Hand-over after the visit to a contract farming group on stony clay loam.

They want a trailed, folding disc and field cultivator that makes a seedbed in one pass: chop maize residue, loosen the soil, and leave the surface crumbled and firmed. At present they drive every field twice.

What it has to do:
- Cover the strip of their 12-row planter, 9.14 m, with something over for overlap.
- Work at any depth from 50 to 110 mm, level from front to back and side to side, and return to the same depth after each headland.
- Follow ground that rises or falls 5 degrees across the width.
- Lift the loosening points 150 mm clear for turning.
- Live with stones. A shank should hold against 500 N at its point, give way before 1,200 N, clear a 150 mm stone and reset itself.

Tractor: 190 to 250 hp, working at 8 to 12 km/h. It has an ISO 6489-3 category 3 drawbar with a 38 mm pin, and two pairs of half-inch ISO 5675 oil couplings at 172 bar at most.

Road: their gateways are 5.0 m wide, and a line on the farm road limits height to 5.0 m. They tow at 30 km/h without trailer brakes, so keep it under 7,500 kg. Wings and wheels must be held on the road without relying on oil. It is folded from the tractor and stands outdoors all year.

We expect to sell 150 a year. Works cost should stay under €45,000.

Our shop is a normal farm machinery works: machining, welding, presses and brakes, thermal cutting, saws, heat treatment, paint. Outside we can call on foundries, forges, platers, galvanisers, spring makers, gear cutters, rubber and plastics moulders, and the usual hydraulic and running-gear suppliers.

---

I start with the pull. A 250 hp tractor gives 186 kW, and about 60% of it reaches the drawbar. At 8 km/h that is 112 kW / 2.2 m/s, or 50 kN, so I size the draught line for 50 kN. The stones set the second load case, and the road sets the third, because the folded machine stands on its centre wheels alone.

**Getting 9 m through a 5 m gate**

Two halves hinged in the middle would be the simplest fold. Each half is at least 4.57 m long, and on a hinge 1.0 m up it stands 5.57 m high, over the 5.0 m line. I take three sections: a centre frame 4.22 m across its ranks and two wings hinged 1.70 m from the middle.

Folding the wings upright is not enough. The sweep points hang 806 mm below the hinge, so at 90 degrees they span 2 x (1,700 + 806) = 5.01 m. I fold to 110 degrees, where posts on the wings land on rests on the centre frame. That gives 4.57 m wide and about 4.36 m high.

One bought 4 in cylinder of 813 mm stroke folds each wing. Its pins stand 1,869 mm apart unfolded and 1,092 mm folded, against a closed length of 1,086 mm. On its rod side, 172 bar gives 120 kN, and the line of pull passes 294 mm above the hinge, so it can turn 35 kN·m. I estimate that the wing needs 25.3 kN·m, or 86 kN. A pair of hinge arms braces the lift pin back to the hinge line. The rod pin sits in a 160 mm slot, so that unfolded the wing floats on its own wheels, down to 6 degrees below level.

**Holding one depth over three sections**

Wheels on turning rockers raise the frame. The 254 mm cylinder stroke on a 516 mm lever turns a rocker 28.5 degrees, and the centre frame moves 340 mm. The sweep points clear the ground by 199 mm raised, which leaves 141 mm of depth at the points and 130 mm at the sweeps' heels.

Sensors and a proportional valve for each section would keep the wings in step, but they would add cost, and the aim is €45,000. Each centre cylinder instead feeds a wing cylinder in series: the 101.6 mm master has 7,151 mm² on its rod side and the 95.25 mm slave 7,126 mm² on its piston. A link from the main rocker carries an adjustable striker onto a valve, which shuts the return oil at the set depth.

The wing arms start flatter than the centre ones, so the wings travel about 18 mm further at their wheels between raised and working. Eye bolts at the slaves' bases level the wings at working depth. From 50 to 110 mm the error is then under 2 mm at the wheels.

Each arm ends in a walking beam with two wheels, which halves the lift of a bump. Folded, each centre arm carries half of about 6,270 kg, 31 kN, at 596 mm from the shaft. That is 18 kN·m of torsion and 8.8 kN·m of bending. In 114.3 x 18 pipe they combine to 160 MPa, or 320 MPa if a pothole doubles the load. S355 this thick yields at 345 MPa, too close for a guessed factor: camber and fatigue at the welds have to be worked out before release. An 8 mm wall would see about 550 MPa, beyond S355. The wing rockers never carry the road load. An estimated 14 kN on a wing's wheels puts 155 MPa in their 8 mm wall, or 310 of 355 MPa doubled; their welds need the same sum.

**Keeping the frame level**

With a fixed tongue the frame tips as it sinks. Between 50 and 110 mm, 60 mm over the 5.65 m from drawbar to wheels puts the last sweeps about 45 mm out against the discs. So I pin the tongue and let the main rocker drive it. A link turns a yoke, whose eyes pull two levelling screws 61 mm. They act 461 mm from the tongue's pivot, so the tongue swings 7.6 degrees. The drawbar, 2.61 m ahead, needs 340 / 2,610, or 7.5 degrees. Springs on both sides of each screw's trunnion soften shocks.

**Tools that meet stones**

In front run 48 discs of 508 mm at 203.2 mm pitch, in gangs raked 9 degrees and mirrored so that their side thrusts cancel. The gang beams hinge under the front bars against springs. Behind come 43 shanks on five ranks, which leaves residue room to pass.

Shear bolts would protect the shanks more cheaply, but on this land each stone would mean a stop. I use a coil spring on each shank: 43 N/mm x 60 mm of preload is 2.6 kN, and at 130 mm against the point's 566 mm it lets go at about 600 N. The shank swings 51 degrees and its point rises 212 mm. A ball seat keeps the spring straight throughout.

For firming, a solid 500 mm roller with a 10 mm wall would weigh 1.1 t over 9.14 m, much of it on the wings. Ten open reels, 305 mm across, need about 190 kg of blades. They hang in two rows on sprung arms.

**How it is made**

The cost aim also keeps the frame to a few stock box tubes in S355, mostly 150 x 100 and 100 x 100, sawn, welded in jigs and painted. Lugs and levers are cut from plate in few thicknesses. Pin holes in the heavy ones are drilled, and rocker seats are milled. Shank towers, disc gangs and reel brackets are held by U-bolts, which need no holes in the thin tubes.

At 6,450 shank units a year, press tools for the tower channels and dies for the forged ball seats pay. Channels are bent on 12 mm inside radii and drilled in line after forming; the seats get draft. Shanks are 42CrMo4 bar, bent soft on large radii, drilled and hardened. Sweeps are hardened 42CrMo4 and discs hardened C45. Spools are ductile iron, faced square to their bores. Pins are quenched and tempered 42CrMo4, zinc plated. I buy cylinders, valves, hoses, hubs, 11L-15 wheels, bearings, jack, U-bolts and fasteners, and have the springs coiled.

Assembly starts with the centre frame. The main rocker goes up into its saddles and is capped; walking beams, wheels, master cylinders and road locks follow. Then come the yoke and tongue, the centre gangs, the wings with their fold cylinders, rockers and gangs, the hoses, the reels, and last the shank units.

**Check against the brief**

The model that follows still lacks locks on the wing wheels, stronger centre hubs and tyres, the lower unfolding pressure, stronger fold cylinders, parking props, respaced reels, wider sweeps and covers for the gang springs; all eight hold up its release.

- Width: met, 9.83 m over the sweeps for 9.14 m.
- Depth 50 to 110 mm: met, 130 mm at the heels. Level front to back: met by calculation; with the screws set at 80 mm of depth, the discs and the last sweeps agree within 5 mm from 50 to 110 mm. Level side to side: met by calculation, within 2 mm at the wheels once the eye bolts are set. Return to the same depth: to be tested.
- Slopes of 5 degrees: met, 6 degrees down and more up.
- Points 150 mm clear: met, 199 mm under the centre frame; with the wings levelled for work, the outer sweeps stand a little higher.
- Shanks: met by calculation, 600 N and 212 mm; but 10 mm less preload brings it down to the 500 N limit, so the spring's length tolerance has to be set and the trip force tested.
- Gate and height: met, 4.57 m and 4.36 m against 5.0 m; the respaced reels make it 4.73 m wide and a few centimetres higher.
- Mass: met, 6,450 of 7,500 kg.
- Drawbar and oil: met, with 40 mm holes for the 38 mm pin and four hoses; folding takes up to 139 of the 172 bar, and lifting less.
- Road: held without oil is met for the wings, which are pinned to their rests, and for the centre wheels, whose master cylinders are locked by channels. It is missed for the wing wheels, which carry nothing then but are held by oil alone. The slave cylinders need locking channels like the masters', two more to set by hand. Towing at 30 km/h is missed: each wheel carries about 1,570 kg on a 1,600 kg hub and a 1,650 kg tyre, a margin that the parts still to be added can use up, and a cambered road takes the hubs on the lower side over their rating. The centre wheels need hubs and tyres of a higher rating, chosen for the load on the steepest camber; they will cost more.
- Folding from the tractor: met by calculation, 86 of 120 kN, or 97 kN from 6 degrees down. The pins and channels are set by hand, and the group must be asked whether that will do. Unfolding at 40 bar is to be tested.
- A seedbed in one pass at 8 to 12 km/h: missed in the strips between the reels, elsewhere to be tested. Pull with 190 hp: not shown; at 12 km/h that leaves about 25.5 kN, and the machine's draught has to be worked out. Life outdoors: to be tested. Cost: not costed; it has to be added up before release.

Some weak spots stay open. The sweeps are 229 mm wide at 228.6 mm spacing, so worn ones leave uncut strips; wider ones must go on, and their harder pull counts in the draught. On each side the reels miss strips of 170 and 125 mm where their ends meet. To cover them the rear row needs a longer middle reel, with the others moved outward, and its clearance in folding worked out. The blades beside the wings must then reach 2,300 mm from the middle and their axles 67 mm more, which makes the folded machine 4.73 m wide. Raised, the rear reels clear the ground by only 129 mm, and far less in their lowest hole, so they must be set up for the road. A shank spring reaches about 850 MPa at full trip, too much for endless full trips; its life has to be worked out, and the spring changed if that falls short. The gang springs' housings are open to dirt at the foot and need covers there. While a wing comes down, its cylinder may see about 236 bar on the rod side, above working pressure. The relief valve in the unfolding line must be set to 40 bar instead of 97: the wing's 123 bar + 40 x 8,107 / 6,967 is 170 bar, or 185 with the wing 6 degrees down. The 123 is an estimate, so the fold cylinders must also be rated for 210 bar, not 172. Whether 40 bar still moves the wings off their rests has to be tested. Unhitched and folded, the machine must stand on level ground, or it sits back on its reels. Props under the centre frame's last rank must hold it before the drawbar pin is drawn; their load has to be worked out.

design.py (build123d, millimetres) builds the pieces and their assembly, and ends with product, the parts list, where each made piece names the folder of its shop programs. Its other words: bodies: what moves as one, the first standing still; joins: how the copies of a body hold; joints: a tree, each at 0 in the pose drawn; stops: copies that meet at the end of a range; loops: pins that close a linkage; followers: pushed along until they touch; springs: their two ends; cables: drawn only; order: each copy with the way it comes from, and how far; show: about six seconds of the product at work; digs: goes into the ground; yearly: how many are made in a year; spec: the ratings, loads, sizes and flows of such a product. Part 1 of 4:

FILE: design.py
"""Folding disc and field cultivator: 9.6 m cut, 48 discs, 43 sprung shanks, 10 reels.

x runs across the machine and y to the rear. Every piece that is mirrored to the left side is symmetric about its own YZ plane.
"""
from math import acos, asin, atan2, copysign, cos, degrees, hypot, radians, sin, sqrt, tan

from build123d import *


# ---- Box tubes (height, width, wall)
RAIL, RANK, BRACE, POLE = (150, 100, 5), (100, 100, 5), (80, 80, 4), (160, 90, 8)
HEAVY, STUB, FLAT_TUBE, LIGHT, POST, STAND = (100, 100, 8), (90, 90, 8), (50, 150, 6), (70, 70, 3), (60, 60, 4), (50, 50, 4)
PLATE, LUG, HALF = 12, 20, RANK[0] / 2

# ---- Pins and bushes
PIN, BORE, DRILLED_BORE, BUSH, BUSH_HOLE = 31.75, 32.3, 32.25, 48.3, 48.5
SMALL_PIN, SMALL_BORE, PLAY, WELD_FIT = 25, 25.5, 0.5, 0.2
LOOSE = 2  # side play where two weldments meet at several places
CIRCLIP, PIN_END = {PIN: (30.3, 1.5), SMALL_PIN: (23.9, 1.2)}, 8
PIN_HEAD = {PIN: 40, SMALL_PIN: 32}
SHORT_BUSH, HINGE_BUSH, LONG_BUSH = 2 * (HALF - LOOSE), 129, 147
FORK, FORK_GAP = 70, LUG + 1
PIVOT_HOLE, BOLT_HOLE = 20.5, 16.5
NIPPLE, NIPPLE_TAP, GREASE_WAY, GREASE_OUT, GREASE_DEPTH = 6, 8, 5, 40, 45  # a nipple in a pin's end feeds a cross hole inside the bush
HEADS = {8: (13, 5.3), 10: (16, 6.4), 12: (18, 7.5), 14: (21, 8.8), 16: (24, 10), 20: (30, 12.5)}  # flats, height
NUTS = {10: (16, 8.4, 11.4), 12: (18, 10.8, 14.4), 16: (24, 14.8, 19.6), 20: (30, 18, 24), 30: (46, 24.3, 32.6), 38.1: (57.15, 32, 41)}  # flats, hexagon, with its ring

# ---- Frame: the rails lie on the ranks
RANK_Z = 880
RAIL_Z = RANK_Z + HALF + RAIL[0] / 2
RAIL_TOP = RAIL_Z + RAIL[0] / 2
RANK_Y = (1080, 2340, 3130, 3680, 4200)
NOSE_X, MIDDLE_X, OUTER_X, CENTRE_END = 343, 800, 1943, 2110
WING_START, WING_IN, WING_OUT = 2230, 2400, 4000
NOSE_Y, CROSS_Y, TIE_Y, BRACE_Y = -930, 920, -270, -830
RANK_STUB, WING_RANKS = 270, (2170, 2400, 2630)
WING_BRACE_Y = 2660
RAKE, DISC_Y, BAR_LEAD, WING_LEAD = 9, -120, 200, 30  # the gangs and front bars sweep back from the middle

# ---- Fold
HINGE_X, HINGE_Y, HINGE_BEAM_X, HINGE_NOSE, HINGE_LAP, HINGE_PAD = 1700, 4040, 1372, 80, 2560, (150, 130)
FOLD, DROOP, FOLD_CLOSED, FOLD_STROKE = 110, 6, 1086, 813  # the wings fold past upright onto their posts, and droop to the stroke's end
LIFT_PIN, ROD_PIN, FLOAT = (3200, 1275), (1331, 1305), 160  # x, z; the rod pin floats in a slot
HINGE_ARM, HINGE_ARM_TAIL, HINGE_ARM_RISE, HINGE_ARM_MITRE = 1300, 70, 3, 38  # from the lift pin to the mitre
HINGE_ARM_Y = LONG_BUSH / 2 + PLAY + LUG + FLAT_TUBE[0] / 2
SLOT_BOLTS = [(x, z) for x in (-290, 20) for z in (-35, 35)]  # from the rod pin and the cross bar's middle
POST_X, POST_LEAN, POST_LENGTH, LOCK_DROP, LOCK_HOLE, REST_HOLE = 2680, 36, 870, 45, 16.5, 25
REAR_POST_X, REAR_POST_Y, REAR_POST, STOP_REACH, STOP_BAR, NOTCH = 2620, 4510, 730, 790, 40, 50  # NOTCH: half the angle of the head's V
PEG, PEG_LENGTH, PEG_AT = 16, 70, (620, 520)  # front post, rear post

# ---- Wheels and rockers
TYRE, TYRE_WIDTH, BEAD, WHEEL_PCD = 790, 280, 381, 152.4  # 11L-15 on a six-bolt implement hub
TRACK, WALK, WALK_END, WALK_DOWN, SPINDLE = 240, 230, 290, 12, 50
MAIN_ROCKER_Y, ROCKER_PIPE, ROCKER_BORE, WHEEL_Y = 1684, 114.3, 116, 2280
ROCKER_Z, ROCKER_WALL, WHEEL_X, LEVER_X = (855, 755), (18, 8), (1372, 3510), (930, 3905)  # centre frame, wing
SWING, DEPTH_CLOSED, DEPTH_STROKE, DEPTH_ROD, FOLD_ROD = 28.5, 565, 254, 34.9, 38.1
LEVER_HEAD, LEVER_TAPER = 34, 8
ARM_RISE, JOURNAL, CAP_LENGTH, CAP_BOLT, CAP_HOLE, CAP_EAR, CAP_WALL, CAP_TAP = 105, 40, 220, 92, 17.5, 25, 20, 32
EYE_BOLT, SLAVE_POST_AT = 260, 140  # two nuts on each slave's eye bolt level its wing

# ---- Road locks: a channel on each master's rod pin swings over the rod and bears on the cylinder's head
LOCK_THICK, LOCK_DEPTH, LOCK_AXIS, LOCK_WEB = 6, 70, 44, (70, 316)  # the web's ends are measured from the pin
LATCH, LATCH_SET, LATCH_EAR, LATCH_OUT = 58, 262, 19, 110  # a detent pin fixes the channel to its lever, set or stowed: radius, direction when set

# ---- Depth stop: a link from the main rocker carries a striker onto the plunger of a valve
STOP_X, STOP_ARM, LINK, LINK_LENGTH, STRIKER, STRIKER_WALL, STRIKER_SET = -200, 360, (30, 30, 3), 2180, 15, 12, 75
DEPTH_VALVE, DEPTH_VALVE_BOLTS, PLUNGER, PLUNGER_OUT, PLUNGER_TRAVEL, STOP_PIN = (100, 64, 67), (-35, 35), 12, 15, 10, 6

# ---- Tongue
TONGUE_Z, POLE_FRONT, POLE_REAR, HOLDER_Y = 590, -2760, -900, -2700
TONGUE_PIVOT, PIVOT_Z, BEAM_FRONT, BRACE_ANGLE = -760, 635, -1780, 20
EYE_Y, EYE_Z, EYE, EYE_WIDTH = -1050, 1020, 60, FORK - 2 * (PLATE + PLAY)
SCREW, SCREW_SLOPE, SCREW_LENGTH, SCREW_THREAD = 30, 20, 890, 780
TRUNNION, TRUNNION_FLATS, TRUNNION_AT, CUP, CUP_RIM, CUP_BORE = 60, 50, 600, 10, 85, 31
LEVEL_SPRING, LEVEL_WIRE, LEVEL_COILS, LEVEL_FREE, LEVEL_FITTED = 80, 16, (13, 7), (356, 215), (310, 190)
TONGUE_FLEX, TONGUE_LIFT = (-1.5, 3), 7.5
POLE_BOLTS = [(y, z) for y in (-2490, -2590, -2690) for z in (-32, 32)]
SLEEVE, SLEEVE_BORE, SLEEVE_HOLE = 26.9, 16.9, 27  # the pole's bolts clamp through welded sleeves
CLEVIS_BOLTS = [(-2900, -20), (-2900, 20), (-3090, 0)]
CLEVIS_REAR, CLEVIS_FRONT, JAW_REAR, DRAW_PIN_Y, DRAW_PIN = -2850, -3260, -3140, -3370, 40  # for the 38 mm pin of an ISO 6489-3 category 3 drawbar
JACK_X, JACK_Y, JACK_TOP, JACK_TRAVEL, JACK_SOCKET, JACK_PIN = -170, -2400, 790, 200, 60, 30

# ---- Self-levelling: a link from the main rocker turns a yoke that carries the screws' eyes, so the hitch keeps its height
YOKE, YOKE_TUBE_AT, YOKE_PIN, YOKE_TUBE, YOKE_WIDTH = Vector(-1063, 1140), (34, 94), (115, 165), (76.1, 60.1), 780  # the tube and the link's pin are measured from the pivot
LEVEL_X, LEVEL_LEVER, LEVEL_LEAN, LINK_END, LINK_TILT, YOKE_SWING = 135, 200, 20, 45, 1, 29.3

# ---- Hoses
VALVE, VALVE_BOLTS, VALVE_PAD = (220, 90, 67), (-90, 90), 15
HOSE, GROMMET, HOSE_HOLES = 20, 28, ((-19, 26), (-19, 64), (19, 64), (19, 26))
SLACK = (1, 0, 0.8)  # the hoses arch over the wings' hinges
HOSE_DROPS, HOSE_ENDS = (-105, -75, 75, 105), ((-345, -4410), (-250, -4500), (-180, -4570), (100, -4850))  # beside the clevis, and on the ground

# ---- Coil springs, each on a flat guide
COILS = {"Shank spring": (72, 12, 22, 505, 445), "Gang spring": (80, 14, 18, 445, 380), "Reel spring": (72, 10, 22, 560, 520)}  # outside, wire, turns, free and fitted length
SHANK_SPRING, GANG_SPRING, REEL_SPRING = (coil[-1] for coil in COILS.values())
SHANK_GUIDE, GANG_GUIDE, REEL_GUIDE = (40, 12, 24), (44, 10, 50), (42, 10, 25)  # width, thickness, head
GUIDE_END, GUIDE_LEAN, SPIGOT = 20, 1.5, (44, 12)

# ---- Shanks, measured from the middle of their rank
SHANK_PITCH = 228.6
SHANKS = ((-3, 1), (-11, -1, 2, 11, 18), (-21, -18, -15, -12, -9, -6, -2, 3, 6, 9, 12, 15, 19),
          (-20, -17, -14, -8, -5, 0, 5, 8, 14, 17, 20), (-19, -16, -13, -10, -7, -4, 4, 7, 10, 13, 16, 21))
SHANK_THICK, SHANK_DEPTH, SHANK_RISE = 20, 50, -30
SHANK_PATH = ((170, 50, 225), (90, 53, 180), (80, 0, 0))  # from the pivot: straight, bend, radius
SHANK_PIVOT, SHANK_BUSH, SHANK_BORE, TRIP = Vector(70, -115), 25, 24.97, 51  # tripped, the sweep's point stands 210 higher
BALL, BALL_AT, BALL_RISE, BALL_CAP, BALL_STEM = 60, 128, 14, 68, (12, 16)  # the spring stands on a ball seat, and so stays straight as the shank swings
CHANNEL, CHANNEL_THICK, CHANNEL_FOOT, CHANNEL_WEB, CHANNEL_LEAN, CHANNEL_BACK = 76, 6, Vector(-5, 78), 315, 32, 235
STRAP, STRAP_THICK, STRAP_BOLT = 72, 8, -25  # the U-bolt stands to one side of the shank
SWEEP_WIDTH, SWEEP_THICK, SWEEP_NOSE, SWEEP_WING, SWEEP_BEND, SWEEP_RADIUS, SWEEP_BEVEL, SWEEP_LAND = 229, 6, 110, 55, 43, 20, 25, 0.5
STEM, STEM_LENGTH, STEM_HOLE, STEM_BOLTS, STEM_START = 50, 120, 10.5, (55, 100), 35  # 47 degree stem, holes 45 apart

# ---- Disc gangs, measured from the gang's axis
DISC, DISC_THICK, DISH, DISC_FLAT, DISC_HOLE, DISC_PITCH, DISC_Z, FIRST_DISC = 508, 5, 45, 120, 39, 203.2, 454, 190
GANGS = {"Centre": (0, (11,), (590, 1400), (1000, 1820)), "Wing": (11, (6, 7), (2865, 3505), (2650, 4110))}  # first disc, discs, springs, scraper arms
TIE_ROD, ROD_END, SPOOL, SPOOL_WAIST, SPOOL_BORE, SPOOL_LAND, SPOOL_CORE, END_WASHER = 38.1, 62, 110, 58, 39, 19, 43, 15
TIE_PITCH = 4.233  # 1-1/2-6 UNC
BEAM_REACH, BEAM_TILT, HANGER, HANGER_RADIUS, HANGER_WIDTH, HANGER_BOLTS = 400, 35, 15, 30, 170, (66, 116)
GANG_PIVOT, GANG_SEAT_Z, GANG_TAIL, GANG_LIFT = (-320, 406), 396, 55, 12
SUPPORT, SUPPORT_THICK, SUPPORT_BOLT, SUPPORT_STEP = 184, 8, 71, 37  # three sets of holes hang the discs level with the sweeps, or 50 above or below
SPRING_TUBE, SPRING_TUBE_FOOT, SPRING_CAP = (114.3, 106.3), 490, 38
CLAMP, CLAMP_BOLT = 55, 32
SCRAPER_BAR, SCRAPER_Y, SCRAPER_Z, SCRAPER_BOLT = (60, 10), 180, (40, 165, 350), (-80, 312)  # the angle's leg and wall; heights of a blade's tip, its heel and the bar's top
SCRAPER_THICK, SCRAPER_WIDTH, SCRAPER_GAP = 6, 56, 3
GANG_BEARING = (38.15, 49.2, 51.8, 100, 144, 15, 36)  # as UCFL208-24: bore, ring's length and outside, width, bolt spacing, flange, height

# ---- Reels, measured from the middle of the last rank
REEL_PIVOT, REEL_LEVER, REEL_SLOPE, REEL_LIFT, REEL_DROOP, REEL_GAP, CHEEK = Vector(125, -50), 345, 21, 14, 7.5, 74, 6  # the two rows stand level at 100 of working depth
REEL_HOLES, REEL_BOLT, REEL_BASE, REEL_SPACER = (-10, -5, 0, 5), 68, 10, (21.3, 16.7)  # degrees from the hole in use; the holes set the reels' height
REEL_ARM, REEL_KNEE, REEL_ARM_END = 670, 8.5, 45  # from the pivot to the knee, and its angle
REEL_ROWS, REEL_DROP = (790, 1360), 205  # from the pivot to each beam, and from there down to its reel
SHORT_REEL, LONG_REEL, BLADES, BLADE, BLADE_RADIUS, TWIST = 1330, 2500, 8, (5, 35), 135, 30  # degrees a metre
REEL_PLATE, REEL_INSET, AXLE, AXLE_SHOULDER = 290, 50, 25, 32
INNER_PLATE, END_PLATE = (6, 6.5), (10, 7.5)  # thickness, and width of the blades' slots
REEL_BEARING = (AXLE, 34.1, 33.7, 68, 99, 14, 27)  # as UCFL205
CARRIERS = (("Short", 0, 0, (-610, 0, 610)),  # reels, their middle, the rear row's stagger, arms
            ("Short", 1440, 100, (1372, 2015)), ("Short", -1440, -100, (-1372, -2015)),
            ("Long", 3520, 190, (2830, 3430, 4000, 4660)), ("Long", -3520, -190, (-2830, -3430, -4000)))


def polar(length, angle):
    return Vector(length * cos(radians(angle)), length * sin(radians(angle)))


def slope(angle):
    return tan(radians(angle))


def bar_y(x, lead):
    """y at x of the raked line that lies so far ahead of the centre gang."""
    return DISC_Y + x * slope(RAKE) - lead / cos(radians(RAKE))


def raked(dx):
    return dx / cos(radians(RAKE))


def on_beam(u, v):
    """A point beside the gang beam's middle: u runs along its tilted top face, v away from the discs."""
    return tuple(BEAM_PLACE + Vector(u, v).rotate(Axis.Z, BEAM_TILT))[:2]


def gang_disc(k):
    return FIRST_DISC + k * DISC_PITCH


# ---- Worked out from the sizes
LEVER = DEPTH_STROKE / 2 / sin(radians(SWING / 2))
ARM_LENGTH = hypot(WHEEL_Y - MAIN_ROCKER_Y, ROCKER_Z[0] - TYRE / 2)
ARM_SLOPE = [degrees(asin((z - TYRE / 2) / ARM_LENGTH)) for z in ROCKER_Z]
ROCKER = [Vector(WHEEL_Y, TYRE / 2) + polar(ARM_LENGTH, 180 - angle) for angle in ARM_SLOPE]
LEVER_LEAN = (0, SWING / 2)  # the slaves lie level
DEPTH_BASE = [axis + polar(LEVER, 90 - lean) - polar(DEPTH_CLOSED + DEPTH_STROKE, SWING / 2 - lean) for axis, lean in zip(ROCKER, LEVER_LEAN)]
ARM_GAP, SADDLE, CAP_FOOT = ARM_RISE - HALF, [RANK_Z + HALF - z for z in ROCKER_Z], -ROCKER_BORE / 2 - CAP_WALL
WALK_STOPS = (degrees(atan2(STUB[0] / 2, WALK_END) - asin(ARM_GAP / hypot(WALK_END, STUB[0] / 2))), ARM_SLOPE[0] + WALK_DOWN)  # from the line of the arm
ARM_END = ARM_LENGTH + (ARM_GAP * cos(radians(WALK_STOPS[1])) - STUB[0] / 2) / sin(radians(WALK_STOPS[1]))
FOLD_OPEN = hypot(LIFT_PIN[0] - ROD_PIN[0], LIFT_PIN[1] - ROD_PIN[1])
POST_TIP = Vector(POST_X, RAIL_TOP) + polar(POST_LENGTH, 90 + POST_LEAN)
REST, REAR_REST = (Vector(HINGE_X, RAIL_Z) + (tip - Vector(HINGE_X, RAIL_Z)).rotate(Axis.Z, FOLD)  # where the folded posts land
                   for tip in (POST_TIP, Vector(REAR_POST_X, RAIL_TOP) + polar(STOP_REACH, 90 + POST_LEAN)))
LEVEL_PIN = ROCKER[0] + polar(LEVEL_LEVER, 90 - LEVEL_LEAN)
LEVEL_LINK = YOKE + YOKE_PIN - LEVEL_PIN
TRUNNION_PLACE = Vector(EYE_Y, EYE_Z) - polar(TRUNNION_AT, SCREW_SLOPE)
BEAM_PLACE = polar(BEAM_REACH, 90 + BEAM_TILT)
SPOOL_LENGTH = DISC_PITCH - DISC_THICK
HALF_SPOOL = (SPOOL_LENGTH - GANG_BEARING[1]) / 2
GANG_SEAT = (HALF - BAR_LEAD + SUPPORT_THICK + SPRING_TUBE[0] / 2, GANG_SEAT_Z)
SHANK_NOSE = (SHANK_PIVOT.Y + HALF + SHANK_DEPTH / 2 * cos(radians(SHANK_RISE))) / sin(radians(SHANK_RISE))  # at rest it bears on the rank's underside
BALL_CENTRE = Vector(BALL_AT, SHANK_DEPTH / 2 + BALL_RISE).rotate(Axis.Z, SHANK_RISE)
SHANK_SEAT = SHANK_PIVOT + BALL_CENTRE + (0, sqrt((BALL / 2) ** 2 - (COILS["Shank spring"][0] / 2 - COILS["Shank spring"][1]) ** 2))
GUIDE_HEAD = SHANK_SEAT + (0, SHANK_SPRING + SHANK_GUIDE[1] / 2 * slope(GUIDE_LEAN))
WEB_MIDDLE = CHANNEL_FOOT + polar(CHANNEL_WEB / 2, 90 - CHANNEL_LEAN)
LOCK_STOWED = LEVER_TAPER - degrees(acos(LEVER_HEAD * cos(radians(LEVER_TAPER)) / hypot(LOCK_WEB[0], LOCK_AXIS)) - atan2(LOCK_AXIS, LOCK_WEB[0]))
LOCK_SET = 180 + SWING / 2 + degrees(atan2(LOCK_AXIS - LOCK_THICK, LOCK_WEB[1]) - asin(DEPTH_ROD / 2 / hypot(LOCK_AXIS - LOCK_THICK, LOCK_WEB[1])))
LATCH_HOLES = [polar(LATCH, LATCH_SET - turn) for turn in (0, LOCK_SET - LOCK_STOWED)]  # set, stowed
PAD_TOP, LINK_PIN = RAIL_TOP + VALVE_PAD, ROCKER[0] + polar(STOP_ARM, 90 - SWING / 2)
STRIKER_Y = TIE_Y + DEPTH_VALVE[1] / 2 + PLUNGER_OUT - PLUNGER_TRAVEL + 2 * (LINK_PIN.X - MAIN_ROCKER_Y) + STRIKER / 2  # at the deepest setting
STOP_PINS = (STRIKER_Y + (STRIKER + STOP_PIN) / 2, STRIKER_Y - STRIKER_SET - (STRIKER + STOP_PIN) / 2)
PAD_HOLES = (*VALVE_BOLTS, *[STOP_X + x for x in DEPTH_VALVE_BOLTS])
REEL_HEAD = polar(REEL_LEVER, 90 - REEL_SLOPE + REEL_LIFT / 2)  # the bolt that the spring bears on, from the arm's pivot
REEL_FALL, KNEE = REEL_DROOP + REEL_KNEE, polar(REEL_ARM, -REEL_KNEE)  # the knee is measured along the tail
HINGE_GRIP, ARM_GRIP = 2 * HINGE_BUSH + 2 * PLAY, LONG_BUSH + 2 * PLAY + 2 * LUG
LIFT_GRIP, CLEVIS_GRIP, LOCK_GRIP = FORK + 2 * PLAY + 2 * HINGE_BUSH, RANK[1] + 2 * PLATE, FORK + 2 * PLAY + 2 * LOCK_THICK
ALONG_X, ALONG_Y = Rot(0, 90, 0), Rot(-90, 0, 0)  # these turn a piece's z
ON_BASE = (Align.CENTER, Align.CENTER, Align.MIN)


# ======== Shapes that several pieces share

def outline(corners):
    """A face from (u, v) or (u, v, radius) corners."""
    with BuildSketch() as sketch:
        Polygon(*[tuple(corner[:2]) for corner in corners], align=None)
        for corner in corners:
            if corner[2:]:
                fillet(sketch.vertices().sort_by_distance(tuple(corner[:2]))[0], corner[2])
    return sketch.sketch


def mirrored(right):
    return right + [(-u, *rest) for u, *rest in reversed(right)]


def plate(thick, corners, holes=(), cuts=(), plane=Plane.YZ):
    """A flat piece, half its thickness each side of the plane. Holes are (y, z, diameter)."""
    with BuildPart() as part:
        with BuildSketch(plane):
            add(outline(corners))
            for y, z, d in holes:
                with Locations((y, z)):
                    Circle(d / 2, mode=Mode.SUBTRACT)
            for cut in cuts:
                add(cut, mode=Mode.SUBTRACT)
        extrude(amount=thick / 2, both=True)
    return part.part


def tube(section, length, start=0, end=0, holes=()):
    """A box tube along z, its height along x, mitred about x. Holes are (diameter, place) through both walls."""
    height, width, wall = section
    with BuildPart() as part:
        with BuildSketch(Plane.XY.offset(-width)):
            RectangleRounded(height, width, 2 * wall)
            RectangleRounded(height - 2 * wall, width - 2 * wall, wall, mode=Mode.SUBTRACT)
        extrude(amount=length + 2 * width)
        split(bisect_by=Plane(Rot(start, 0, 0)), keep=Keep.TOP)
        split(bisect_by=Plane(Pos(0, 0, length) * Rot(end, 0, 0)), keep=Keep.BOTTOM)
        for d, place in holes:
            with Locations(place):
                Hole(d / 2)
    return part.part


def across(z, x=0, skew=0):
    """The place of a hole through a tube's width."""
    return Pos(x, 0, z) * Rot(90 + skew, 0, 0)


def turned(*corners):
    """A round piece from (radius, z) corners."""
    with BuildPart() as part:
        with BuildSketch(Plane.XZ):
            add(outline(corners))
        revolve(axis=Axis.Z)
    return part.part


def ring(outer, inner, length, start=0):
    return turned((inner / 2, start), (outer / 2, start), (outer / 2, start + length), (inner / 2, start + length))


def cross_drilled(blank, d, *heights):
    with BuildPart() as part:
        add(blank)
        with Locations(*[across(z) for z in heights]):
            Hole(d / 2)
    return part.part


def pin_end(d, z):
    """The corners of a pin's end with its circlip groove; what the pin holds ends at z."""
    r, root, start, width = d / 2, CIRCLIP[d][0] / 2, z + PLAY, CIRCLIP[d][1] + 0.1
    return [(r, start), (root, start), (root, start + width), (r, start + width), (r, z + PIN_END - 2), (r - 2, z + PIN_END), (0, z + PIN_END)]

def headed_pin(d, grip):
    head, z = PIN_HEAD[d] / 2, -grip / 2
    return turned((0, z - PIN_END), (head, z - PIN_END), (head, z), (d / 2, z), *pin_end(d, grip / 2))


def plain_pin(grip):
    end = pin_end(PIN, grip / 2)
    return turned(*[(r, -z) for r, z in reversed(end)], *end)


def greased(pin, *ways):
    """Drills a pin for a nipple at its upper (1) or lower (-1) end."""
    with BuildPart() as part:
        add(pin)
        for way in ways:
            with Locations(Rot(90 + 90 * way, 0, 0) * Pos(0, 0, pin.bounding_box().min.Z)):
                Cylinder(NIPPLE / 2, NIPPLE_TAP, align=ON_BASE, mode=Mode.SUBTRACT)
                Cylinder(GREASE_WAY / 2, GREASE_DEPTH, align=ON_BASE, mode=Mode.SUBTRACT)
                with Locations(across(GREASE_OUT)):
                    Hole(1.5)
    return part.part


def channel(width, thick, web, cheek, web_holes, cheek_holes=()):
    """A U whose web lies on y = 0 between z = -web and web, and whose cheeks point to +y."""
    bend = 3 * thick
    with BuildPart() as part:
        with BuildSketch():
            add(outline([(-width / 2 - thick, 2 * bend), (-width / 2 - thick, 0, bend), (width / 2 + thick, 0, bend), (width / 2 + thick, 2 * bend)]))
            add(outline([(-width / 2, 2 * bend), (-width / 2, thick, bend - thick), (width / 2, thick, bend - thick), (width / 2, 2 * bend)]), mode=Mode.SUBTRACT)
            split(bisect_by=Plane.XZ.offset(-bend), keep=Keep.TOP)
        extrude(amount=web, both=True)
        with Locations(*[(side * (width + thick) / 2, 0, 0) for side in (1, -1)]):
            add(plate(thick, [(bend, web), (bend, -web)] + cheek, cheek_holes))
        for x, z, d in web_holes:
            with Locations(across(z, x)):
                Cylinder(d / 2, 2 * thick, mode=Mode.SUBTRACT)
    return part.part


def bent_strip(width, thick, radius, angle, length):
    """A strip that leaves the origin along y with its underside on z = 0, bends up and runs on."""
    with BuildPart() as part:
        with BuildSketch(Plane.XZ):
            Rectangle(width, thick, align=(Align.CENTER, Align.MIN))
        revolve(axis=Axis((0, 0, radius + thick), (1, 0, 0)), revolution_arc=angle)
        with Locations(after_bend(radius + thick, angle)):
            Box(width, length, thick, align=(Align.CENTER, Align.MIN, Align.MIN))
    return part.part


def after_bend(radius, angle):
    return Pos(0, 0, radius) * Rot(angle, 0, 0) * Pos(0, 0, -radius)


def hull(*circles):
    """The corners of a plate whose edge runs round (y, z, radius) circles, taken anticlockwise."""
    normals = []
    for (y0, z0, r0), (y1, z1, r1) in zip(circles, circles[1:] + circles[:1]):
        normals.append(degrees(atan2(z1 - z0, y1 - y0) - acos((r0 - r1) / hypot(y1 - y0, z1 - z0))))
    corners = []
    for (y, z, r), before, after in zip(circles, normals[-1:] + normals, normals):
        turn = (after - before) % 360 / 4
        corners += [(*tuple(Vector(y, z) + polar(r / cos(radians(turn)), before + k * turn))[:2], r - 1) for k in (1, 3)]
    return corners


def spigot(seat, heading):
    """The corners of a tab that stands in a spring's foot, on an edge that runs so many degrees from +y."""
    w, h = SPIGOT[0] / 2, SPIGOT[1]
    return [tuple(seat + polar(u, heading) + polar(v, heading + 90))[:2] for u, v in ((w, 0), (w - 2, h), (2 - w, h), (-w, 0))]


def coil_spring(piece):  # its closed ends are ground flat after coiling
    outer, wire, *_, fitted = COILS[piece]
    return ring(outer, outer - 2 * wire, fitted)


def upright_lug(thick, foot, height, d, radius=35):
    """A lug whose hole is at the origin, `height` above its foot, which runs between two y."""
    return plate(thick, [(foot[0], -height), (foot[1], -height), (radius, 0), (radius, radius, radius - 5), (-radius, radius, radius - 5), (-radius, 0)], [(0, 0, d)])


# ======== Centre frame

def make_nose_rail():
    return tube(RAIL, RANK_Y[4] + HALF - NOSE_Y)


def make_middle_rail():
    return tube(RAIL, REAR_POST_Y + HALF - bar_y(MIDDLE_X, BAR_LEAD - HALF), -RAKE)


def make_outer_rail():
    return tube(RAIL, RANK_Y[3] + HALF - bar_y(OUTER_X, BAR_LEAD - HALF), -RAKE)


def make_front_bar():
    return tube(RAIL, raked(CENTRE_END - NOSE_X - HALF), RAKE, holes=[(BUSH_HOLE, across(raked(HINGE_X - NOSE_X - HALF), skew=RAKE))])


def make_nose_tie():
    return tube(RAIL, 2 * (NOSE_X - HALF))


def make_valve_pad():
    left, right = STOP_X - DEPTH_VALVE[0] / 2 - 10, VALVE[0] / 2 + 10
    return plate(VALVE_PAD, [(left, -32, 10), (right, -32, 10), (right, 32, 10), (left, 32, 10)], [(x, 0, 12) for x in PAD_HOLES], plane=Plane.XY)


NOSE_BRACE_X = NOSE_X + HALF + PLATE
NOSE_BRACE = sqrt(2) * (bar_y(NOSE_BRACE_X, BAR_LEAD + HALF) - BRACE_Y) / (1 - slope(RAKE))


def make_nose_brace():
    return tube(BRACE, NOSE_BRACE, 45, -45 - RAKE)


def make_cross_bar():
    start = MIDDLE_X + HALF
    holes = [(PIVOT_HOLE, across(ROD_PIN[0] + x - start, z)) for x, z in SLOT_BOLTS]
    return tube(RAIL, OUTER_X - HALF - start, holes=[(BUSH_HOLE, across(HINGE_X - start)), *holes])


def make_short_rank():
    return tube(RANK, 2 * (MIDDLE_X + HALF))


def make_centre_rank():
    return tube(RANK, 2 * CENTRE_END)


def make_hinge_beam():
    return tube(RAIL, RANK_Y[4] - RANK_Y[3] + 2 * HALF)


def make_hinge_lug():
    back = HINGE_BEAM_X + HALF - HINGE_X
    return plate(PLATE, [(back, -58), (50, -45, 35), (50, 45, 35), (back, 58)], [(0, 0, BORE)])


def make_nose_plate():
    rear, top = TONGUE_PIVOT + 70, RAIL_TOP - 15
    corners = [(rear, top), (NOSE_Y + 40, top, 60), (YOKE.X + 20, YOKE.Y + 42, 40), (YOKE.X - 45, YOKE.Y + 42, 35), (YOKE.X - 45, YOKE.Y - 40, 35), (NOSE_Y - 30, YOKE.Y - 65, 25),
               (NOSE_Y - 20, RAIL_Z - 100, 60), (TONGUE_PIVOT - 60, PIVOT_Z - 55, 40), (rear, PIVOT_Z - 55, 40)]
    return plate(PLATE, corners, [(YOKE.X, YOKE.Y, BORE), (TONGUE_PIVOT, PIVOT_Z, BORE)])


def make_slotted_plate():
    middle, inner, heel = RAIL_Z - ROD_PIN[1], -FLOAT - 55, SLOT_BOLTS[0][0] - 35
    slot = Pos(-FLOAT / 2, 0) * SlotCenterToCenter(FLOAT, BORE)
    corners = [(heel, middle - 70), (60, middle - 70), (60, 42, 45), (-110, 42, 30), (inner, 90, 8), (inner, middle + 160, 40), (heel, middle + 70, 20)]
    return plate(PLATE, corners, [(x, middle + z, PIVOT_HOLE) for x, z in SLOT_BOLTS], [slot])


def make_cylinder_lug():  # sits astride its cross bar
    front, rear, top = CROSS_Y - DEPTH_BASE[0].X - HALF - 1, CROSS_Y - DEPTH_BASE[0].X + HALF + 1, RAIL_TOP - DEPTH_BASE[0].Y
    foot = top - 120
    corners = [(front - 35, foot, 15), (front, foot), (front, top), (rear, top), (rear, foot), (rear + 35, foot, 15), (rear + 35, -62, 15),
               (48, -55, 15), (35, 35, 28), (-35, 35, 28), (front - 35, top)]
    return plate(LUG, corners, [(0, 0, SMALL_BORE)])


def make_wing_rest():
    return tube(STAND, REST.Y - RAIL_TOP, holes=[(REST_HOLE, Pos(0, 0, REST.Y - RAIL_TOP - LOCK_DROP) * ALONG_X)])


def make_rear_rest():
    return tube(STAND, REAR_REST.Y - STOP_BAR / 2 - RAIL_Z + HALF)


def make_stop_bar():
    return turned((0, -HALF), (STOP_BAR / 2, -HALF), (STOP_BAR / 2, HALF), (0, HALF))


def make_short_bush():
    return ring(BUSH, BORE, SHORT_BUSH, -SHORT_BUSH / 2)


def make_hinge_bush():
    return ring(BUSH, BORE, HINGE_BUSH, -HINGE_BUSH / 2)


def make_long_bush():
    return ring(BUSH, BORE, LONG_BUSH, -LONG_BUSH / 2)


# ======== Wings

def make_wing_inner_rail():
    return tube(RAIL, RANK_Y[4] + HALF - bar_y(WING_IN, BAR_LEAD + WING_LEAD - HALF), -RAKE)


def make_wing_outer_rail():
    return tube(RAIL, RANK_Y[4] + HALF - bar_y(WING_OUT, BAR_LEAD + WING_LEAD - HALF), -RAKE)


def make_wing_front_bar():
    return tube(RAIL, raked(WING_OUT + 70 - WING_START))


def make_front_hinge_bar():
    return tube(RAIL, raked(HINGE_LAP - HINGE_X + HINGE_NOSE), holes=[(BUSH_HOLE, across(raked(HINGE_NOSE), skew=RAKE))])


def make_rear_hinge_bar():
    return tube(STUB, WING_IN - HALF - PLATE - HINGE_X + HINGE_NOSE, holes=[(BUSH_HOLE, across(HINGE_NOSE))])


def make_hinge_pad():  # it spreads the rear hinge bar's load to the corners of the thin-walled rail
    return plate(PLATE, mirrored([(HINGE_PAD[0] / 2, k * HINGE_PAD[1] / 2, 10) for k in (-1, 1)]))


def make_wing_cross_bar():
    return tube(RAIL, WING_OUT - WING_IN - 2 * HALF)


def make_wing_brace():
    return tube(BRACE, sqrt(2) * (WING_OUT - WING_IN - 2 * HALF), 45, 45)


def make_rank_stub():
    return tube(RANK, RANK_STUB)


def make_short_wing_rank():
    return tube(RANK, WING_RANKS[0])


def make_wing_rank():
    return tube(RANK, WING_RANKS[1])


def make_long_wing_rank():
    return tube(RANK, WING_RANKS[2])


def make_post_bracket():
    return tube(RAIL, REAR_POST_Y - RANK_Y[4] + 2 * HALF)


def make_wing_post():
    return tube(POST, POST_LENGTH, POST_LEAN, FOLD + POST_LEAN - 180, [(LOCK_HOLE, Pos(0, 0, POST_LENGTH / 2) * ALONG_X)])


def make_lock_plate():
    return plate(6, [(28, 10, 15), (-35, 55, 10), (-65, 25, 10), (-28, -15, 15), (-28, -LOCK_DROP - 28, 20), (28, -LOCK_DROP - 28, 20)], [(0, -LOCK_DROP, LOCK_HOLE)])


def make_rear_post():
    return tube(POST, REAR_POST, POST_LEAN)


def make_stop_plate():  # its notch lands on the stop bar, whose axis is the origin
    apex = -STOP_BAR / 2 / sin(radians(NOTCH))
    tip = polar(85, 90 - NOTCH) + (0, apex)
    right = [(26, -130, 8), (26, -70, 30), (tip.X + 14, tip.Y - 16, 5), (tip.X, tip.Y, 5)]
    return plate(6, right + [(0, apex, 8)] + mirrored(right)[len(right):])


def make_post_peg():
    return turned((0, 0), (PEG / 2, 0), (PEG / 2, PEG_LENGTH), (0, PEG_LENGTH))


def make_slave_post():
    height = DEPTH_BASE[1].Y - RAIL_Z + HALF
    return tube(STUB, height + 55, holes=[(CUP_BORE, across(height))])


def make_eye_bolt():
    with BuildPart() as eye:
        add(plate(LUG, [(-28, -28, 26), (28, -28, 26), (28, 15, 20), (SCREW / 2 + 2, 42), (-SCREW / 2 - 2, 42), (-28, 15, 20)], [(0, 0, SMALL_BORE)]))
        with Locations((0, 0, 40)):
            Cylinder(SCREW / 2, EYE_BOLT - 40, align=ON_BASE)
    return eye.part


def detent_pin(grip):
    return turned((0, -15), (6, -15), (8, -13), (8, grip), (11, grip), (11, grip + 4), (6, grip + 4), (6, grip + 25), (14, grip + 30), (14, grip + 38), (0, grip + 38))


def make_lock_pin():
    with BuildPart() as pin:
        add(detent_pin(75))
        with Locations((0, 6.2, -2.4)):
            Sphere(3)  # the sprung ball
    return pin.part


def make_wing_lug():
    return upright_lug(LUG, (-70, 190), LIFT_PIN[1] - RAIL_TOP, DRILLED_BORE, 40)


def make_hinge_arm():
    return tube(FLAT_TUBE, HINGE_ARM + HINGE_ARM_TAIL, end=HINGE_ARM_MITRE, holes=[(BUSH_HOLE, Pos(0, 0, HINGE_ARM_TAIL) * ALONG_X)])


def make_hinge_arm_cap():
    width, height, wall = FLAT_TUBE
    return plate(wall, mirrored([(width / 2 - 3, k * (height / 2 - 3) / cos(radians(HINGE_ARM_MITRE)), 8) for k in (-1, 1)]), plane=Plane.XY)


def make_hinge_arm_plate():
    def on_arm(along, up):
        return tuple(Vector(LIFT_PIN) - (HINGE_X, RAIL_Z) + Vector(along - HINGE_ARM, up).rotate(Axis.Z, -HINGE_ARM_RISE))[:2]

    corners = [(-68, -5, 20), (10, -68, 20), (*on_arm(135, -62), 40), on_arm(260, -62), on_arm(260, 62), on_arm(60, 62), (-55, 35, 30)]
    return plate(LUG, corners, [(0, 0, DRILLED_BORE)])


def make_hinge_pin():
    return greased(plain_pin(HINGE_GRIP), 1, -1)


def make_arm_pin():
    return greased(plain_pin(ARM_GRIP), -1)


def make_lift_pin():
    return plain_pin(LIFT_GRIP)


def make_clevis_pin():
    return greased(headed_pin(PIN, CLEVIS_GRIP), -1)


def make_rod_pin():
    return headed_pin(PIN, CLEVIS_GRIP)


def make_cylinder_pin():
    return headed_pin(SMALL_PIN, FORK)


# ======== Rockers and wheels

def make_main_rocker():
    return ring(ROCKER_PIPE, ROCKER_PIPE - 2 * ROCKER_WALL[0], 2 * (OUTER_X + HALF))


def make_wing_rocker():
    return ring(ROCKER_PIPE, ROCKER_PIPE - 2 * ROCKER_WALL[1], WING_OUT - WING_IN + 2 * HALF)


def make_rocker_collar():
    return ring(142, ROCKER_PIPE + WELD_FIT, PLATE)


def make_rocker_end():
    return ring(ROCKER_PIPE - ROCKER_WALL[1], 6, 6)


def lever_edge():
    return [(LEVER_HEAD + (LEVER - 90) * slope(LEVER_TAPER), z, r) for z, r in ((-90, 80), (90, 100))] + [(LEVER_HEAD - 35 * slope(LEVER_TAPER), LEVER + 35, 28)]


def make_rocker_lever():  # its ear and second hole take the road lock's detent pin
    set_, stowed = (hole + (0, LEVER) for hole in LATCH_HOLES)
    right, left = lever_edge()[:2], mirrored(lever_edge())[3:]
    ear = [(LEVER_HEAD, LEVER, 10), (stowed.X + LATCH_EAR, stowed.Y - 18, 15), (stowed.X + LATCH_EAR, stowed.Y + LATCH_EAR, LATCH_EAR - 1), (stowed.X - 25, stowed.Y + LATCH_EAR, 20)]
    return plate(LUG, right + ear + left, [(0, 0, ROCKER_PIPE + WELD_FIT), (0, LEVER, SMALL_BORE), *[(hole.X, hole.Y, LOCK_HOLE) for hole in (set_, stowed)]])


def make_wing_lever():
    return plate(LUG, mirrored(lever_edge()), [(0, 0, ROCKER_PIPE + WELD_FIT), (0, LEVER, SMALL_BORE)])


def make_rocker_plate():
    top = ARM_RISE + HALF - 15
    return plate(PLATE, [(-85, -85, 70), (85, -85, 60), (260, ARM_GAP + 15), (260, top), (20, top, 40), (-85, 60, 60)], [(0, 0, ROCKER_PIPE + WELD_FIT)])


def make_fork_plate():
    top = ARM_RISE + HALF - 15
    return plate(PLATE, [(-55, -55, 40), (55, -55, 40), (55, 40, 40), (-10, top), (-210, top), (-210, ARM_GAP + 15)], [(0, 0, BORE)])


def make_wheel_arm():
    return tube(HEAVY, ARM_END - 40)


def make_walking_beam():
    holes = [(BUSH_HOLE, Pos(0, 0, WALK_END) * ALONG_X)]
    for z in (WALK_END - WALK, WALK_END + WALK):
        holes += [(SPINDLE, Pos(0, 0, z) * ALONG_X), (16, across(z))]
    return tube(STUB, 2 * WALK_END, holes=holes)


def saddle(height):
    w = CAP_LENGTH / 2
    with BuildPart() as part:
        add(plate(JOURNAL, [(-w, 0), (w, 0), (w, height), (-w, height)], [(0, 0, ROCKER_BORE)]))
        with Locations((0, -CAP_BOLT, 0), (0, CAP_BOLT, 0)):
            Cylinder(8, CAP_TAP, align=ON_BASE, mode=Mode.SUBTRACT)
            Cylinder(7, CAP_TAP + 6, align=ON_BASE, mode=Mode.SUBTRACT)
    return part.part


def make_rocker_saddle():
    return saddle(SADDLE[0])


def make_wing_saddle():
    return saddle(SADDLE[1])


def make_rocker_cap():
    w, r, foot = CAP_LENGTH / 2, ROCKER_BORE / 2 + 15, CAP_FOOT
    corners = [(-w, 0), (-w, -CAP_EAR), (-r, -CAP_EAR, 5), (-r, foot, 45), (r, foot, 45), (r, -CAP_EAR, 5), (w, -CAP_EAR), (w, 0)]
    with BuildPart() as cap:
        add(plate(JOURNAL, corners, [(0, 0, ROCKER_BORE)]))
        with Locations((0, -CAP_BOLT, 0), (0, CAP_BOLT, 0)):
            Hole(CAP_HOLE / 2)
        Hole(GREASE_WAY / 2)
        with Locations((0, 0, foot)):
            Cylinder(NIPPLE / 2, NIPPLE_TAP, align=ON_BASE, mode=Mode.SUBTRACT)
    return cap.part


def make_spindle():
    r = SPINDLE / 2 - 0.1
    blank = turned((0, -50), (r, -50), (r, 130), (20, 130), (20, 270), (26, 270), (26, 285), (0, 285))
    return cross_drilled(blank, 16, 0)


def make_hub():
    with BuildPart() as hub:
        add(turned((20.05, 130.2), (48, 130.2), (55, TRACK - 14), (95, TRACK - 14), (95, TRACK), (57, TRACK), (57, TRACK + 10),
                   (42, TRACK + 15), (36, 310), (0, 315), (0, 290), (28, 290), (28, 269.8), (20.05, 269.8)))
        with PolarLocations(WHEEL_PCD / 2, 6):
            Hole(7)
    return hub.part


def make_rim():
    r, w = BEAD / 2, 100
    with BuildPart() as rim:
        add(turned((57.5, 0), (115, 0), (r - 22, -25), (r - 5, -60), (r - 5, -w - 5), (r + 18, -w - 5), (r + 18, -w), (r, -w), (r, w), (r + 18, w),
                   (r + 18, w + 5), (r - 5, w + 5), (r - 5, 60), (r - 25, 25), (r - 25, -16), (117, 6), (57.5, 6)))
        with PolarLocations(WHEEL_PCD / 2, 6):
            Hole(7.75)
    return rim.part


def make_tyre():  # its sidewalls are drawn in straight facets
    r, w, top = BEAD / 2, TYRE_WIDTH / 2, TYRE / 2
    ribs = [corner for z in (-60, -20, 20, 60) for corner in ((top, z - 4), (top - 8, z - 4), (top - 8, z + 4), (top, z + 4))]
    outside = [(r, 100), (r + 20, 100), (r + 45, w - 14), (r + 80, w), (r + 130, w), (top - 35, w - 12), (top - 10, w - 32), (top, w - 55)]
    inside = [(top - 22, 82), (r, 82)]
    return turned(*[(x, -z) for x, z in outside], *ribs, *reversed(outside), *reversed(inside), *[(x, -z) for x, z in inside])


# ======== Tie-rod cylinders: the base pin is the origin, and the rod points along z

def cylinder_end(pin, width, gap):
    with BuildPart() as end:
        add(plate(width, [(-32, -32, 30), (32, -32, 30), (32, 62), (-32, 62)], [(0, 0, pin)]))
        if gap:
            Box(gap, 100, 100, mode=Mode.SUBTRACT)
    return end.part


def barrel(bore, rod, closed, stroke, pin):
    front = closed - 76
    with BuildPart() as part:
        add(cylinder_end(pin, FORK, FORK_GAP))
        with Locations((0, 0, 55), (0, 0, front - 45)):
            Box(124, 124, 45, align=ON_BASE)
        with Locations((0, 0, 55)):
            Cylinder(bore / 2 + 6, front - 55, align=ON_BASE)
            with GridLocations(100, 100, 2, 2):
                Cylinder(8, front - 55, align=ON_BASE)
        with Locations((0, 0, 80)):
            Cylinder(bore / 2, 45 + stroke, align=ON_BASE, mode=Mode.SUBTRACT)
            Cylinder(rod / 2 + 0.05, closed, align=ON_BASE, mode=Mode.SUBTRACT)
    return part.part


def piston_rod(bore, rod, closed, end):
    with BuildPart() as part:
        add(turned((0, 80), (bore / 2 - 0.05, 80), (bore / 2 - 0.05, 125), (rod / 2, 125), (rod / 2, closed - 55), (0, closed - 55)))
        add(Pos(0, 0, closed) * Rot(180, 0, 0) * end)
    return part.part


def make_master_barrel():
    return barrel(101.6, DEPTH_ROD, DEPTH_CLOSED, DEPTH_STROKE, SMALL_BORE)

def make_master_rod():
    return piston_rod(101.6, DEPTH_ROD, DEPTH_CLOSED, cylinder_end(SMALL_BORE, FORK, FORK_GAP))


def make_slave_barrel():
    return barrel(95.25, DEPTH_ROD, DEPTH_CLOSED, DEPTH_STROKE, SMALL_BORE)


def make_slave_rod():
    return piston_rod(95.25, DEPTH_ROD, DEPTH_CLOSED, cylinder_end(SMALL_BORE, FORK, FORK_GAP))


def make_fold_barrel():
    return barrel(101.6, FOLD_ROD, FOLD_CLOSED, FOLD_STROKE, BORE)


def make_fold_rod():
    return piston_rod(101.6, FOLD_ROD, FOLD_CLOSED, cylinder_end(BORE, SHORT_BUSH, 0))


def make_valve_block():
    with BuildPart() as block:
        Box(*VALVE, align=ON_BASE)
        with Locations((0, 0, VALVE[2])):
            Cylinder(16, 30, align=ON_BASE)  # the relief valve
        with Locations(*[(x, 0) for x in VALVE_BOLTS]):
            Hole(13.5 / 2)
    return block.part


def make_coupler():
    return turned((0, 0), (14, 0), (14, 55), (10.25, 55), (10.25, 80), (8, 85), (0, 85))  # ISO 5675 male tip


# ======== Road locks and depth stop

def make_road_lock():  # its toes meet the head below the rod, so that the load holds it down
    web, pin = (LOCK_WEB[1] - LOCK_WEB[0]) / 2, -sum(LOCK_WEB) / 2
    latch = Vector(LOCK_AXIS, pin) + polar(LATCH, 90 + LOCK_SET - LATCH_SET)
    ear = latch.X + LATCH_EAR
    cheek = [(3 * LOCK_THICK, pin - 28, 24), (LOCK_DEPTH, pin - 28, 24), (ear, latch.Y - 20, 18), (ear, latch.Y + 20, 18), (LOCK_DEPTH, latch.Y + 60, 30), (LOCK_DEPTH, web + 12, 15)]
    return channel(FORK + 2 * PLAY, LOCK_THICK, web, cheek, [], [(LOCK_AXIS, pin, SMALL_BORE), (latch.X, latch.Y, LOCK_HOLE)])


def make_latch_pin():  # its sprung ball is left off
    return detent_pin(LOCK_GRIP)


def make_road_lock_pin():
    return headed_pin(SMALL_PIN, LOCK_GRIP)


def make_stop_arm():
    return plate(PLATE, mirrored([(78, -78, 70), (78, 50, 70), (22, STOP_ARM + 25, 20)]), [(0, 0, ROCKER_PIPE + WELD_FIT), (0, STOP_ARM, 12)])


def make_stop_link():  # z runs forward from 20 behind its pivot
    holes = [(d, Pos(0, 0, 20 + LINK_PIN.X - y) * ALONG_X) for d, y in ((12.5, LINK_PIN.X), *[(STOP_PIN, y) for y in STOP_PINS])]
    return tube(LINK, LINK_LENGTH, holes=holes)


def make_stop_pin():
    return ring(STOP_PIN, STOP_PIN - 2.4, 50, -25)


def make_link_guide():
    foot = RAIL_Z - LINK_PIN.Y
    return plate(6, [(-85, foot, 10), (-45, foot, 10), (-45, -35, 10), (35, -35, 10), (35, 35, 10), (-85, 35, 40)], cuts=[Rectangle(LINK[0] + 2 * PLAY, LINK[1] + 2 * PLAY)], plane=Plane.XZ)


def make_striker():
    top, foot = (LINK[0] + PLAY) / 2 + STRIKER_WALL, PAD_TOP + DEPTH_VALVE[2] / 2 - LINK_PIN.Y - 15
    window = Rectangle(LINK[0] + PLAY, LINK[1] + PLAY)
    with BuildPart() as striker:
        add(plate(STRIKER, mirrored([(15, foot, 10), (32, -30, 20), (32, top, 10)]), cuts=[window], plane=Plane.XZ))
        Cylinder(4, top, align=ON_BASE, mode=Mode.SUBTRACT)
    return striker.part


def make_depth_valve():
    with BuildPart() as valve:
        Box(*DEPTH_VALVE, align=ON_BASE)
        with Locations(*[(x, 0) for x in DEPTH_VALVE_BOLTS]):
            Hole(13.5 / 2)
        with Locations(Pos(0, -PLUNGER_TRAVEL, DEPTH_VALVE[2] / 2) * ALONG_Y):
            Cylinder(PLUNGER / 2 + 0.05, DEPTH_VALVE[1], align=ON_BASE, mode=Mode.SUBTRACT)
    return valve.part


def make_plunger():
    tip = DEPTH_VALVE[1] / 2 + PLUNGER_OUT
    return turned((0, 0), (PLUNGER / 2, 0), (PLUNGER / 2, tip, 2), (0, tip))


# ======== Tongue

TONGUE_SPAN = NOSE_X - POLE[1]


def make_pole():
    holes = [(SLEEVE_HOLE, across(y - POLE_FRONT, z)) for y, z in POLE_BOLTS]
    return tube(POLE, POLE_REAR - POLE_FRONT, holes=holes)


def make_sleeve():
    return ring(SLEEVE, SLEEVE_BORE, POLE[1], -POLE[1] / 2)


def make_tongue_beam():
    length = TONGUE_PIVOT - BEAM_FRONT
    return tube(STUB, length + 70, holes=[(BUSH_HOLE, across(length))])


def make_tongue_tie():
    return tube(BRACE, TONGUE_SPAN)


def make_tongue_brace():
    return tube(BRACE, TONGUE_SPAN / cos(radians(BRACE_ANGLE)), BRACE_ANGLE, BRACE_ANGLE)


def make_trunnion_lug():
    return upright_lug(PLATE, (-45, 130), TRUNNION_PLACE.Y - PIVOT_Z + 15, TRUNNION + PLAY, 55)


def make_trunnion():  # the spring cups sit on two flats
    r, end = TRUNNION / 2 - 0.1, POLE[1] / 2 + PLATE + 3
    with BuildPart() as trunnion:
        add(cross_drilled(turned((0, -end), (r, -end), (r, end - 2), (r - 2, end), (0, end)), CUP_BORE, 0))
        with Locations(*[(0, side * (TRUNNION_FLATS + 20) / 2) for side in (1, -1)]):
            Box(TRUNNION, 20, CUP_RIM + 1, mode=Mode.SUBTRACT)
    return trunnion.part


def make_screw_eye():
    with BuildPart() as eye:
        Box(EYE_WIDTH, EYE, EYE)
        with Locations(ALONG_X):
            Hole(SMALL_BORE / 2)
    return eye.part


def make_levelling_screw():
    return turned((0, EYE / 2), (SCREW / 2, EYE / 2), (SCREW / 2, SCREW_LENGTH), (0, SCREW_LENGTH))


def make_spring_cup():
    spigot, hole = LEVEL_SPRING / 2 - LEVEL_WIRE - 0.5, CUP_BORE / 2
    return turned((hole, 0), (CUP_RIM / 2, 0), (CUP_RIM / 2, CUP), (spigot, CUP), (spigot, CUP + 7), (spigot - 1, CUP + 8), (hole, CUP + 8))


def make_long_levelling_spring():
    return ring(LEVEL_SPRING, LEVEL_SPRING - 2 * LEVEL_WIRE, LEVEL_FITTED[0])


def make_short_levelling_spring():
    return ring(LEVEL_SPRING, LEVEL_SPRING - 2 * LEVEL_WIRE, LEVEL_FITTED[1])


def make_yoke_arm():
    eye = (EYE_Y - YOKE.X, EYE_Z - YOKE.Y)
    return plate(PLATE, hull((*eye, 30), (*YOKE_TUBE_AT, 56), (0, 0, 52)), [(*eye, SMALL_BORE), (0, 0, BUSH_HOLE), (*YOKE_TUBE_AT, YOKE_TUBE[0] + WELD_FIT)])


def make_yoke_tube():
    return ring(*YOKE_TUBE, YOKE_WIDTH, -YOKE_WIDTH / 2)


def make_yoke_end():
    return ring(sum(YOKE_TUBE) / 2, 6, 6)


def make_yoke_lug():
    return plate(PLATE, hull((*YOKE_TUBE_AT, 56), (*YOKE_PIN, 36)), [(*YOKE_TUBE_AT, YOKE_TUBE[0] + WELD_FIT), (*YOKE_PIN, BORE)])


def make_levelling_lever():
    return plate(PLATE, hull((0, 0, 80), (0, LEVEL_LEVER, 36)), [(0, 0, ROCKER_PIPE + WELD_FIT), (0, LEVEL_LEVER, BORE)])


def make_levelling_link():
    return tube(LIGHT, LEVEL_LINK.length + 2 * LINK_END, holes=[(BUSH_HOLE, Pos(0, 0, LINK_END + z) * ALONG_X) for z in (0, LEVEL_LINK.length)])


def make_link_bush():
    return ring(BUSH, BORE, 2 * (HALF - PLAY), PLAY - HALF)


def make_hitch_plate():
    rear, front = POLE_BOLTS[0][0] + 45, JAW_REAR + 5
    corners = [(rear, -72, 15), (rear, 72, 15), (POLE_FRONT - 60, 72), (front, 40, 15), (front, -40, 15), (POLE_FRONT - 60, -72)]
    return plate(PLATE, corners, [(y, z, 16.5) for y, z in POLE_BOLTS + CLEVIS_BOLTS])


def make_clevis_body():
    with BuildPart() as body:
        Box(POLE[1], POLE[1], CLEVIS_REAR - CLEVIS_FRONT, align=ON_BASE)
        with Locations(*[across(y - CLEVIS_FRONT, z) for y, z in CLEVIS_BOLTS]):
            Hole(16.5 / 2)
    return body.part


def make_clevis_jaw():
    rear = JAW_REAR - DRAW_PIN_Y
    return plate(LUG, [(rear, -38), (rear, 38), (90, 38), (40, 52, 40), (-55, 52, 45), (-55, -52, 45), (40, -52, 40), (90, -38)], [(0, 0, DRAW_PIN)])


def make_jack_mount():  # one hole holds the jack upright, the other level for work
    with BuildPart() as mount:
        add(ring(BUSH, BORE, 90))
        with Locations(across(JACK_PIN), Rot(0, 0, 90) * across(JACK_PIN)):
            Hole(LOCK_HOLE / 2)
    return mount.part


def make_hose_holder():
    return plate(6, [(-38, 0), (38, 0), (45, 92, 15), (-45, 92, 15)], [(x, z, GROMMET) for x, z in HOSE_HOLES])


def make_grommet():  # each hose goes through before its end is crimped on
    bore, neck, lip = HOSE / 2 + 0.2, GROMMET / 2, GROMMET / 2 + 1.2
    return turned((bore, -8), (lip, -8), (lip, -3), (neck, -3), (neck, 3), (lip, 3), (neck, 8), (bore, 8))


def make_jack_body():
    with BuildPart() as body:
        add(turned((24.2, 330), (28.5, 330), (28.5, JACK_TOP - 10), (20, JACK_TOP), (0, JACK_TOP), (0, JACK_TOP - 70), (24.2, JACK_TOP - 70)))
        with Locations(Pos(26, 0, TONGUE_Z) * ALONG_X):
            add(ring(JACK_SOCKET, BUSH + 0.4, -JACK_X - POLE[1] / 2 - 8 - 26))
        with Locations((-JACK_X - POLE[1] / 2 - JACK_PIN, 0, TONGUE_Z)):
            Hole(LOCK_HOLE / 2)
        with Locations(Pos(0, -10, JACK_TOP - 35) * Rot(90, 0, 0)):
            Cylinder(8.1, 30, align=ON_BASE, mode=Mode.SUBTRACT)
    return body.part


def make_jack_pin():  # its sprung ball is left off
    return detent_pin(JACK_SOCKET)


def make_jack_leg():
    with BuildPart() as leg:
        Box(110, 200, 6, align=ON_BASE)
        Cylinder(24, JACK_TOP - 70 - JACK_TRAVEL, align=ON_BASE)
    return leg.part
